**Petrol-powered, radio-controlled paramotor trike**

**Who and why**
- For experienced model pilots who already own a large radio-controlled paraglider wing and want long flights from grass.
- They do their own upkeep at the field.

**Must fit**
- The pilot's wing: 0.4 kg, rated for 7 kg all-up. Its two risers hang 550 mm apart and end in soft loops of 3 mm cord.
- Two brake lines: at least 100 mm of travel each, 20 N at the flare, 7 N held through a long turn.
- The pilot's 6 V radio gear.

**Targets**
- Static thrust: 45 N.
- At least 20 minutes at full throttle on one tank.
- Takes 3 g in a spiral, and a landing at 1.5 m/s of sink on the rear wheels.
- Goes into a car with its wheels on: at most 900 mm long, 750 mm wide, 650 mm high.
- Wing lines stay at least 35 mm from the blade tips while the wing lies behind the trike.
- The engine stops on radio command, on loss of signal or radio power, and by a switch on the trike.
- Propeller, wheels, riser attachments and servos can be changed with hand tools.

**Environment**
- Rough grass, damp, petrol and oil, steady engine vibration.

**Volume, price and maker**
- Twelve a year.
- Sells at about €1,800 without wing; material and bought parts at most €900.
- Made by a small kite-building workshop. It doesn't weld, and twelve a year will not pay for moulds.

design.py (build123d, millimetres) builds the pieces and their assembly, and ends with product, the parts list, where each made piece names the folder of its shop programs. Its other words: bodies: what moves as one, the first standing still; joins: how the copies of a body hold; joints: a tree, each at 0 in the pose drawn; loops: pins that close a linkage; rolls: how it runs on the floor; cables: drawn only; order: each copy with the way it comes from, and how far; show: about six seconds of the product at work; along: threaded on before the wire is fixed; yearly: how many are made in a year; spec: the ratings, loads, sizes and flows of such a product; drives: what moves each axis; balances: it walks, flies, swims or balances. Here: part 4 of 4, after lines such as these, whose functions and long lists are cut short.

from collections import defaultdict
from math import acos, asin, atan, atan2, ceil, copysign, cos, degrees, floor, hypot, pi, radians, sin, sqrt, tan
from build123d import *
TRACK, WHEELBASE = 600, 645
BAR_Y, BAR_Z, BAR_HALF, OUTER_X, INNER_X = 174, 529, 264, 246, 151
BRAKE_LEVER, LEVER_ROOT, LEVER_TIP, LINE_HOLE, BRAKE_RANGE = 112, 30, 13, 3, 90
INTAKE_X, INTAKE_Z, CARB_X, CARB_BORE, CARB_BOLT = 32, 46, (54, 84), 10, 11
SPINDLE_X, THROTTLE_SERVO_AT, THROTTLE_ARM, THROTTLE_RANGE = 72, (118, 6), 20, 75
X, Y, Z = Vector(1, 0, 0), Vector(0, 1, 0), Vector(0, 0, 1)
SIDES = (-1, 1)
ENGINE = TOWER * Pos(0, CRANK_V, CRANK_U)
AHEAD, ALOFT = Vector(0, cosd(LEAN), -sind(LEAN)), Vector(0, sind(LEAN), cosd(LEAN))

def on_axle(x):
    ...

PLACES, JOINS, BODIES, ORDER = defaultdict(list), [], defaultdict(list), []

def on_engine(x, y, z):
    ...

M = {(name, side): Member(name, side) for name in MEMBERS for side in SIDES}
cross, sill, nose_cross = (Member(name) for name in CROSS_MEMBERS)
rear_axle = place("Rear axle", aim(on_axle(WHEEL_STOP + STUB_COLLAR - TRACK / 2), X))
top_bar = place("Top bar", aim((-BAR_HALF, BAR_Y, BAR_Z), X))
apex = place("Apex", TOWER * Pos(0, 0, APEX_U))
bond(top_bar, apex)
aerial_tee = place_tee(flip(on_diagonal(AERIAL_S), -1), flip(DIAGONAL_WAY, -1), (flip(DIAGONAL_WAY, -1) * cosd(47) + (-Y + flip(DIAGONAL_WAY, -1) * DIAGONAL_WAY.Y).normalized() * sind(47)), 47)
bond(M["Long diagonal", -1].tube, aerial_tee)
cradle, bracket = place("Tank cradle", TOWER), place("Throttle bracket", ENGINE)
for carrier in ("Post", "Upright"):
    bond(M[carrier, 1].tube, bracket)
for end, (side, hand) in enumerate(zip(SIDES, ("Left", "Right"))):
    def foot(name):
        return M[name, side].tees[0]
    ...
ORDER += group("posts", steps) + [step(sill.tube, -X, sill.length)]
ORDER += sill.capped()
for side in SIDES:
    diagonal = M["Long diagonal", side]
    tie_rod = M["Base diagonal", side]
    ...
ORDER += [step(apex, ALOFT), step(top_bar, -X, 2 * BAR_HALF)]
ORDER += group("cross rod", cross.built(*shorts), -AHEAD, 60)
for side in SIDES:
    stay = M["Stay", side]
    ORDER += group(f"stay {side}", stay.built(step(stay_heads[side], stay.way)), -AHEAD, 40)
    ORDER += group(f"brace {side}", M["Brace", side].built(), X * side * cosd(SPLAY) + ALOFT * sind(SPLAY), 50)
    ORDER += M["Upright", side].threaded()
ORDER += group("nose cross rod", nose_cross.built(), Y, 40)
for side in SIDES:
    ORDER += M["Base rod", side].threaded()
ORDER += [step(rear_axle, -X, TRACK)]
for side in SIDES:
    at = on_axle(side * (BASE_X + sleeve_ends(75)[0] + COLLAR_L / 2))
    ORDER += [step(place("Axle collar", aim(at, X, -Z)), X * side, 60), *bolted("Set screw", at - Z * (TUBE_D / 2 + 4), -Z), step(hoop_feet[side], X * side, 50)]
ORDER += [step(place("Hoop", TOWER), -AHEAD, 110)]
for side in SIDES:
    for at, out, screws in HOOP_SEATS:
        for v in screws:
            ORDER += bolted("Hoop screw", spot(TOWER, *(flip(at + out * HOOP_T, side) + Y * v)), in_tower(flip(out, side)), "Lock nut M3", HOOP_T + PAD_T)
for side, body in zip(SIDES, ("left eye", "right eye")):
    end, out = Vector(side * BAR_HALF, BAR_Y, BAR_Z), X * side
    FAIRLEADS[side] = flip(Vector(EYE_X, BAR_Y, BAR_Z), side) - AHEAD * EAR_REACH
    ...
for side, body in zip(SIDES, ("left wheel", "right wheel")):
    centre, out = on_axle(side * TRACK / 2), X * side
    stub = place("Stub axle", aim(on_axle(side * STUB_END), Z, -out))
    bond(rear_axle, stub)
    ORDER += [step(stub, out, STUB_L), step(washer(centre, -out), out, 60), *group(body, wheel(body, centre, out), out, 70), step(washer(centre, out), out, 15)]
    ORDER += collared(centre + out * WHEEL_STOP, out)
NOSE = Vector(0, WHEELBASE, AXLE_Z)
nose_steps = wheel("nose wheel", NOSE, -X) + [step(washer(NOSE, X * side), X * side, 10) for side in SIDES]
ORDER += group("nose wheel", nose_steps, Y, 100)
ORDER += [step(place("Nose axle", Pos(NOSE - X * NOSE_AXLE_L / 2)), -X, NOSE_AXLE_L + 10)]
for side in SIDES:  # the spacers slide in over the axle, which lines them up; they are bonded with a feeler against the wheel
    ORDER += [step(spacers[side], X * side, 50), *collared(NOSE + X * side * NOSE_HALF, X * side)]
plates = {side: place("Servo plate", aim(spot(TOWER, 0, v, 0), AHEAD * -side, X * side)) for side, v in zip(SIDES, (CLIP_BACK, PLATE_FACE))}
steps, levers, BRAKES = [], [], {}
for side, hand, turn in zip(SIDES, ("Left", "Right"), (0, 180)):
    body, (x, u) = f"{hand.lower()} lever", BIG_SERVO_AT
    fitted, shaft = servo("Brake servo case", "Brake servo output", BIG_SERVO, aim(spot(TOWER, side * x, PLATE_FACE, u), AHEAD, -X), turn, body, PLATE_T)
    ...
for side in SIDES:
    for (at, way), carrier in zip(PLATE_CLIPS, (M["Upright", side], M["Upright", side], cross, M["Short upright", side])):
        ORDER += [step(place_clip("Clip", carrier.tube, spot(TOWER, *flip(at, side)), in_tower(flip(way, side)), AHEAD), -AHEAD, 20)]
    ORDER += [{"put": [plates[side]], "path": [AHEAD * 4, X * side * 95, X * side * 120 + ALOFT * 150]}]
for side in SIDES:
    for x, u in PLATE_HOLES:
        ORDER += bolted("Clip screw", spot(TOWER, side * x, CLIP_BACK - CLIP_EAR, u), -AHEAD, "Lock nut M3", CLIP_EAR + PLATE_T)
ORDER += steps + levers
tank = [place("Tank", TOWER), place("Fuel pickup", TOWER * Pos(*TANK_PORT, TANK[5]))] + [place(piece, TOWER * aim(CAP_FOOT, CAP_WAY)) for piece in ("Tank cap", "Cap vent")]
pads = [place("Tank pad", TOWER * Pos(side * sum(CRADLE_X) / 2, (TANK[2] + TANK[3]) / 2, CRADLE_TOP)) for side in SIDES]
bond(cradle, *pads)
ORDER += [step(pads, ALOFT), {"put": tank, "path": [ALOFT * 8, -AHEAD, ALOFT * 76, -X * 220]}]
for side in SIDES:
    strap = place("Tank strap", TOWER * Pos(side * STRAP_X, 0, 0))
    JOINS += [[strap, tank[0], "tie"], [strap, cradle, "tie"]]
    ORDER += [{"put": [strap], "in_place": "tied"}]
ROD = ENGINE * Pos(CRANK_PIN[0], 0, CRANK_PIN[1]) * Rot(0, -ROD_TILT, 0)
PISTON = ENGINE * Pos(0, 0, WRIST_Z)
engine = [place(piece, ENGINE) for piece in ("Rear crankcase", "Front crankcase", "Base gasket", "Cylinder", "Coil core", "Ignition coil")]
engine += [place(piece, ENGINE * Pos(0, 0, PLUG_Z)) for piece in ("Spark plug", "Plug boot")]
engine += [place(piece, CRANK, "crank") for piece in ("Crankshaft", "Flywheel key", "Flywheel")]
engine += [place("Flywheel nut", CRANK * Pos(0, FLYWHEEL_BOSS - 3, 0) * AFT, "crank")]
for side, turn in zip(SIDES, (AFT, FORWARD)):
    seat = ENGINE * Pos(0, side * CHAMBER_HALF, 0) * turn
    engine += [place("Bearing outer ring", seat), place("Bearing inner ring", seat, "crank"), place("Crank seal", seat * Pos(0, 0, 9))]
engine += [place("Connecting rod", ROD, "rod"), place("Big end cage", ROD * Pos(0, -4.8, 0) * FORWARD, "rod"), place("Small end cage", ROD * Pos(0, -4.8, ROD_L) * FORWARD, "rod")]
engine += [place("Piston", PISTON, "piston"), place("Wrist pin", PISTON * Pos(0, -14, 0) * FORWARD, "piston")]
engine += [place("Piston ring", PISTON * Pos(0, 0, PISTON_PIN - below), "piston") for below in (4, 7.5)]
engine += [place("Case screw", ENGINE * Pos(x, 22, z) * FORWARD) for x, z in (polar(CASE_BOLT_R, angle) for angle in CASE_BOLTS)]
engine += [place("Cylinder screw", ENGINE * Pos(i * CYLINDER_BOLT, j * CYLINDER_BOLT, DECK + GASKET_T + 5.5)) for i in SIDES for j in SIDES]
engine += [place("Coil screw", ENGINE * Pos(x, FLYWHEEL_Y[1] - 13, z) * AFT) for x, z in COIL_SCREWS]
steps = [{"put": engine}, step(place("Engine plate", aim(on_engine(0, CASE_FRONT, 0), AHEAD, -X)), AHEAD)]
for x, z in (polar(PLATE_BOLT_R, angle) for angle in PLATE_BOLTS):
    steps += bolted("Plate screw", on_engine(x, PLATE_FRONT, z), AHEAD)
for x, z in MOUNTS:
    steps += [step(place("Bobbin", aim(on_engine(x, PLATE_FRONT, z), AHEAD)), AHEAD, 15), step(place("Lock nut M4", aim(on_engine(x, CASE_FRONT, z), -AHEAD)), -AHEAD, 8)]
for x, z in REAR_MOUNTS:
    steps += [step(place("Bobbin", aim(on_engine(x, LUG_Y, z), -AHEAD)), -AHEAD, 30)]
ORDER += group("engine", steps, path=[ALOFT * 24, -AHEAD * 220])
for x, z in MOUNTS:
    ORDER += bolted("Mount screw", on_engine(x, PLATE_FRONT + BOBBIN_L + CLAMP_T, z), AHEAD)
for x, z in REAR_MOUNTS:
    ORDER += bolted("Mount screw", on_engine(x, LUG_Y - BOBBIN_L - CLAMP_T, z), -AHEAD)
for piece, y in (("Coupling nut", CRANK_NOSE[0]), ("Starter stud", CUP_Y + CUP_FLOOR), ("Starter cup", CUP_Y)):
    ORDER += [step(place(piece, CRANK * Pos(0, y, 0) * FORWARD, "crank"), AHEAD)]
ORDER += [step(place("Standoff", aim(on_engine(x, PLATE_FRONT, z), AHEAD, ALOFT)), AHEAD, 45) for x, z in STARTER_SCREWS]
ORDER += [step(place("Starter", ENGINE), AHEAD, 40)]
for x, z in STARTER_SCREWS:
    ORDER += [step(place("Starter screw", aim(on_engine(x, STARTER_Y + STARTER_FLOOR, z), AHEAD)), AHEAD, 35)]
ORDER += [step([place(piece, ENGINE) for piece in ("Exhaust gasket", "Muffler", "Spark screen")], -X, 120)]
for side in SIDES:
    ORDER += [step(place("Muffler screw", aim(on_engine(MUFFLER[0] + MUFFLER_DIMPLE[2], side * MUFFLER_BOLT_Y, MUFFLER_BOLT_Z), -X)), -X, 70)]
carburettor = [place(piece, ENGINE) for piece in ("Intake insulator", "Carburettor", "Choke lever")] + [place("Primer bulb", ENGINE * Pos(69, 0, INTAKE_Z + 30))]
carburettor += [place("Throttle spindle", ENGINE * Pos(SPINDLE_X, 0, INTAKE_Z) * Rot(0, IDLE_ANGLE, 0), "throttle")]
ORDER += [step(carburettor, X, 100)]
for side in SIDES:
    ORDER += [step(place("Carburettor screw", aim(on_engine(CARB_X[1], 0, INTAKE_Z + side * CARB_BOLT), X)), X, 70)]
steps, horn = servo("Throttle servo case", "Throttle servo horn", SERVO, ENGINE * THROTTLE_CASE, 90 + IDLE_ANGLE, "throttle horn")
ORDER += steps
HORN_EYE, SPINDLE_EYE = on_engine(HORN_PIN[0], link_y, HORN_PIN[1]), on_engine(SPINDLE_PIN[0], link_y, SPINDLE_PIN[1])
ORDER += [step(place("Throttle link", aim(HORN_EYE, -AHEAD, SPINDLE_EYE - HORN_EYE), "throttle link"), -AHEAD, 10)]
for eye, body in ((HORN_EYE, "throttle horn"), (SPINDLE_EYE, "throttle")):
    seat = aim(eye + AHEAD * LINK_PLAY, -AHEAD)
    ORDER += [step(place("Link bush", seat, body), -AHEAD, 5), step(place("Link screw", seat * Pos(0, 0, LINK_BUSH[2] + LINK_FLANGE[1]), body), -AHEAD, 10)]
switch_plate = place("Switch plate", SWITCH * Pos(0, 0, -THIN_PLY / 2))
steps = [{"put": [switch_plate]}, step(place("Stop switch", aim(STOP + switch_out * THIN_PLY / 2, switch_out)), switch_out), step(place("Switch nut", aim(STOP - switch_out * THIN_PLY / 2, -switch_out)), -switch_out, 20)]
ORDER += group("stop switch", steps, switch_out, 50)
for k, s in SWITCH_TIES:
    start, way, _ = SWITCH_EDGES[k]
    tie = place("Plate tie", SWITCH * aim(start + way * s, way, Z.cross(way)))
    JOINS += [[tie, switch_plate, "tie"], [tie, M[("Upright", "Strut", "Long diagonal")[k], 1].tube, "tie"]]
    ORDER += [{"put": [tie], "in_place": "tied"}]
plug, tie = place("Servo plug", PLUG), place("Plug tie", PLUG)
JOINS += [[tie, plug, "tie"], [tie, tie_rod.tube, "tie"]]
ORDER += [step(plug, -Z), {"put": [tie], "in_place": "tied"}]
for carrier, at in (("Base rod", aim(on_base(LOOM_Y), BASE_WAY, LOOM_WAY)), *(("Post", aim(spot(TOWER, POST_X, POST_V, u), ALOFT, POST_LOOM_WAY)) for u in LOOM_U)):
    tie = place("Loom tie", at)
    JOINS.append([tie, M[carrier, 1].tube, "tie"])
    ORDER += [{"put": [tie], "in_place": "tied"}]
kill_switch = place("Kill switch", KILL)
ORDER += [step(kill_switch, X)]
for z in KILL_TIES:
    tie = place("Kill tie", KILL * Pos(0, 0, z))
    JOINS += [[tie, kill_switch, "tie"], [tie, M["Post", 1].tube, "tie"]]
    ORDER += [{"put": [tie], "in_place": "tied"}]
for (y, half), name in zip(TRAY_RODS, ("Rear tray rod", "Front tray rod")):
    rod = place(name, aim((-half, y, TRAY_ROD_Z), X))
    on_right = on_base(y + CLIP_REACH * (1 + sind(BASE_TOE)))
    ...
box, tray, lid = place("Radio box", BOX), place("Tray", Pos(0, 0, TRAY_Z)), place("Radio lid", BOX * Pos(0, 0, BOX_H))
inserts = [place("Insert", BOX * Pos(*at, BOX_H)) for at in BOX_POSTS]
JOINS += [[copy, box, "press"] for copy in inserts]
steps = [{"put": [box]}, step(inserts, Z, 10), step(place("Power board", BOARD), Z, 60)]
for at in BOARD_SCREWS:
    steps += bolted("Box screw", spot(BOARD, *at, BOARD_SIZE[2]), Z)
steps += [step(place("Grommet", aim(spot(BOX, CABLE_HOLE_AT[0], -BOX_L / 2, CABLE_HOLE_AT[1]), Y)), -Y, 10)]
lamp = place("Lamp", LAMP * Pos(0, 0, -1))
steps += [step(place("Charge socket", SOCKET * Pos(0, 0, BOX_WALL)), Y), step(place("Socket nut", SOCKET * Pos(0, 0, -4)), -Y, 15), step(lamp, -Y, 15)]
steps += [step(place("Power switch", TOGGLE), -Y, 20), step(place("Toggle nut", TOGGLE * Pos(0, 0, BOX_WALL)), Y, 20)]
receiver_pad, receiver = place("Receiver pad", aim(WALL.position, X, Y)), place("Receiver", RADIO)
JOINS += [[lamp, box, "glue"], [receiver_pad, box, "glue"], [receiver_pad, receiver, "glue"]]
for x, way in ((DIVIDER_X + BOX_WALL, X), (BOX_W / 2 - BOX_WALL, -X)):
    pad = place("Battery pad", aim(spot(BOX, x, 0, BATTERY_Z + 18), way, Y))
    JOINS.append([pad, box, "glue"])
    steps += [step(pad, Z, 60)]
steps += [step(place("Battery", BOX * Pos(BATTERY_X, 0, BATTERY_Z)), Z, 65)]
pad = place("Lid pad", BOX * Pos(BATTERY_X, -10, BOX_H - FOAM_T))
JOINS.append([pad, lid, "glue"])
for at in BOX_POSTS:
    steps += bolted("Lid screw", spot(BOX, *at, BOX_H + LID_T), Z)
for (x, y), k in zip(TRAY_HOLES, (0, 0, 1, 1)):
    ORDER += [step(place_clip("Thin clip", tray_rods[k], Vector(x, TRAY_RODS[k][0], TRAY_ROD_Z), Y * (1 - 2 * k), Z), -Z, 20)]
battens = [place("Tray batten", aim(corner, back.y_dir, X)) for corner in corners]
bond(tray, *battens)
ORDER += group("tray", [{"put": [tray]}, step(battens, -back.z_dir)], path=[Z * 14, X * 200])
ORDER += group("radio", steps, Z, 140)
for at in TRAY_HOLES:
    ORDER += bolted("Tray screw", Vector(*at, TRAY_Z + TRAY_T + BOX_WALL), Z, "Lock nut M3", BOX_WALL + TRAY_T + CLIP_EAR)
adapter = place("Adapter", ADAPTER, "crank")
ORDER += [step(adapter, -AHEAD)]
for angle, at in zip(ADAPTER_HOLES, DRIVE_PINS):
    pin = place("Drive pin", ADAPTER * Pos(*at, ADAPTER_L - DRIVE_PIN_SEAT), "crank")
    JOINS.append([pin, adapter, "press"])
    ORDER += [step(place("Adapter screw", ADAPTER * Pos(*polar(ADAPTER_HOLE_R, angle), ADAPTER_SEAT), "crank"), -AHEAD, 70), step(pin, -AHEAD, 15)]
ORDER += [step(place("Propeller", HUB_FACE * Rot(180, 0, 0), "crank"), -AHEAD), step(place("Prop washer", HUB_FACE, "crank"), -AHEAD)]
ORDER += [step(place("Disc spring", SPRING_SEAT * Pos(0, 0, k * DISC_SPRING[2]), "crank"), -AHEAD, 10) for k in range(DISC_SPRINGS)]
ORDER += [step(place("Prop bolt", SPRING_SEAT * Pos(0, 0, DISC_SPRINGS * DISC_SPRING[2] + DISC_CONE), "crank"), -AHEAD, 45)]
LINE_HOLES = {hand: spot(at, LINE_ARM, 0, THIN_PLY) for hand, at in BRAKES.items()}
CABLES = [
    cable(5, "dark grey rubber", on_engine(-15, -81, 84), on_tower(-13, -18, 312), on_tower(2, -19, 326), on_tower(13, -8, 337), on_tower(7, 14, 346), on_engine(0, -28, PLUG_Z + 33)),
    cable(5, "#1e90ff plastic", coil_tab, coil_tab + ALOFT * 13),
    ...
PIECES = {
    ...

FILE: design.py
    **{piece: {"bought": name} for piece, name in {
        "Switch nut": "ISO4035 M10x0.75", "Drive pin": "ISO2338 4x20", "Wheel washer": "ISO7089 M6", "Set screw": "ISO4026 M3x4",
        "Lock nut M3": "ISO10511 M3", "Lock nut M4": "ISO10511 M4", "Hub screw": "ISO4762 M2.5x25", "Hub nut": "ISO4032 M2.5", "Hoop screw": "ISO7380 M3x12",
        "Lid screw": "ISO7045 M3x8", "Clip screw": "ISO7045 M3x12", "Tray screw": "ISO7045 M3x14", "Toggle nut": "ISO4035 M6x0.75", "Lever screw": "ISO7045 M2.5x6", "Link screw": "ISO4762 M2x6",
        "Plate screw": "ISO10642 M4x16", "Mount screw": "ISO4762 M4x12", "Starter screw": "ISO4762 M4x10", "Carburettor screw": "ISO4762 M4x60",
        "Adapter screw": "ISO4762 M6x30", "Prop bolt": "ISO4017 M8x30", "Box screw": "TAPPING 2.9x9.5", "Servo screw": "TAPPING 2.2x13", "Starter stud": "ROD M8x20",
        "Insert": "INSERT M3x6", "Charge socket": "JACK 5.5x2.1", "Socket nut": "ISO4035 M8x1", "Lamp": "LED 5",
    }.items()},
    "Muffler screw": {"bought": "ISO7380 M5x60", "finish": "blackened steel"},
}


def hinge(name, at, axis, on="frame", moves=None, **more):
    return {"name": name, "type": "hinge", "on": on, "moves": moves or name, "at": at, "axis": axis, **more}


THRUST, RISER_PULL, LINE_PULL, LANDING = 45, 85, 20, 200  # newtons: standing at full throttle; each riser at 3 g; a brake line at the most; each rear wheel at 1.5 m/s of sink
WHEELS = {"left wheel": on_axle(-TRACK / 2), "right wheel": on_axle(TRACK / 2), "nose wheel": NOSE}
product = {
    "name": "RC paramotor trike",
    "yearly": 12,
    "pieces": PIECES,
    "bodies": dict(BODIES),
    "joins": JOINS,
    "joints": [
        hinge("propeller", ENGINE.position, -AHEAD, moves="crank"),
        hinge("big end", ROD.position, -AHEAD, on="crank", moves="rod"),
        {"name": "piston", "type": "slide", "on": "frame", "moves": "piston", "at": PISTON.position, "axis": ALOFT},
        hinge("throttle servo", horn.position, AHEAD, moves="throttle horn", range=[0, THROTTLE_RANGE]),
        hinge("throttle link", HORN_EYE, AHEAD, on="throttle horn"),
        hinge("throttle", on_engine(SPINDLE_X, 0, INTAKE_Z), -AHEAD),
        hinge("left brake", BRAKES["Left"].position, -AHEAD, moves="left lever", range=[0, BRAKE_RANGE]),
        hinge("right brake", BRAKES["Right"].position, AHEAD, moves="right lever", range=[0, BRAKE_RANGE]),
        *[hinge(name, at, X) for name, at in WHEELS.items()],
        *[hinge(name, Vector(side * BAR_HALF, BAR_Y, BAR_Z), X, holds_by="load") for name, side in zip(("left eye", "right eye"), SIDES)],
    ],
    "loops": [{"between": ["rod", "piston"], "at": PISTON.position, "axis": AHEAD}, {"between": ["throttle link", "throttle"], "at": SPINDLE_EYE, "axis": AHEAD}],
    "drives": [  # a servo holds a third of its stall torque for long
        {"joint": "propeller", "by": ["Rear crankcase-1", "Crankshaft-1"], "rated": 1.0, "peak": 1.3, "speed": 48000},
        {"joint": "throttle servo", "by": ["Throttle servo case-1", "Throttle servo horn-1"], "rated": 0.13, "peak": 0.4, "speed": 300},
        {"joint": "left brake", "by": ["Brake servo case-1", "Brake servo output-1"], "rated": 0.8, "peak": 2.4, "speed": 400},
        {"joint": "right brake", "by": ["Brake servo case-2", "Brake servo output-2"], "rated": 0.8, "peak": 2.4, "speed": 400},
    ],
    "rolls": {"along": Y, "wheels": [[name, f"Tyre-{k}"] for k, name in enumerate(WHEELS, 1)]},
    "balances": True,  # it flies under a wing that is not drawn; on the ground it stands on its wheels
    "cables": CABLES,
    "order": ORDER,
    "show": [
        {"move": {"propeller": 360, "throttle servo": THROTTLE_RANGE}, "seconds": 1.2},
        {"move": {"propeller": 1440, "roll": 400, "left eye": 40, "right eye": 40}, "seconds": 1.6, "steady": True},
        {"move": {"propeller": 2160, "roll": 600, "left brake": BRAKE_RANGE, "left eye": 15, "right eye": 15}, "seconds": 1.1, "steady": True},
        {"move": {"propeller": 2880, "roll": 800, "left brake": 0, "right brake": BRAKE_RANGE}, "seconds": 1.1, "steady": True},
        {"move": {"propeller": 3240, "roll": 900, "throttle servo": 0, "left brake": BRAKE_RANGE}, "seconds": 1.2},
    ],
    "spec": {
        "grams": 5000,
        "volts": 6,
        "loads": [
            {"on": "Prop washer-1", "newtons": THRUST, "way": AHEAD},
            *({"on": f"Hang eye-{k}", "newtons": RISER_PULL, "way": Z} for k in (1, 2)),
            *({"on": f"Brake lever-{k}", "newtons": LINE_PULL, "way": ALOFT, "at": at} for k, at in enumerate(LINE_HOLES.values(), 1)),
            *({"on": f"Stub axle-{k}", "newtons": LANDING, "way": Z, "at": on_axle(side * TRACK / 2)} for k, side in enumerate(SIDES, 1)),
        ],
        # The air's way through the carburettor; the fuel's two hoses stand among the cables
        "flows": [{"of": "air", "bar": 0.1, "in": on_engine(CARB_X[1] - 2, 0, INTAKE_Z), "out": on_engine(INTAKE_X + 2, 0, INTAKE_Z), "open": {"throttle servo": THROTTLE_RANGE}, "bore": 3}],
    },
}
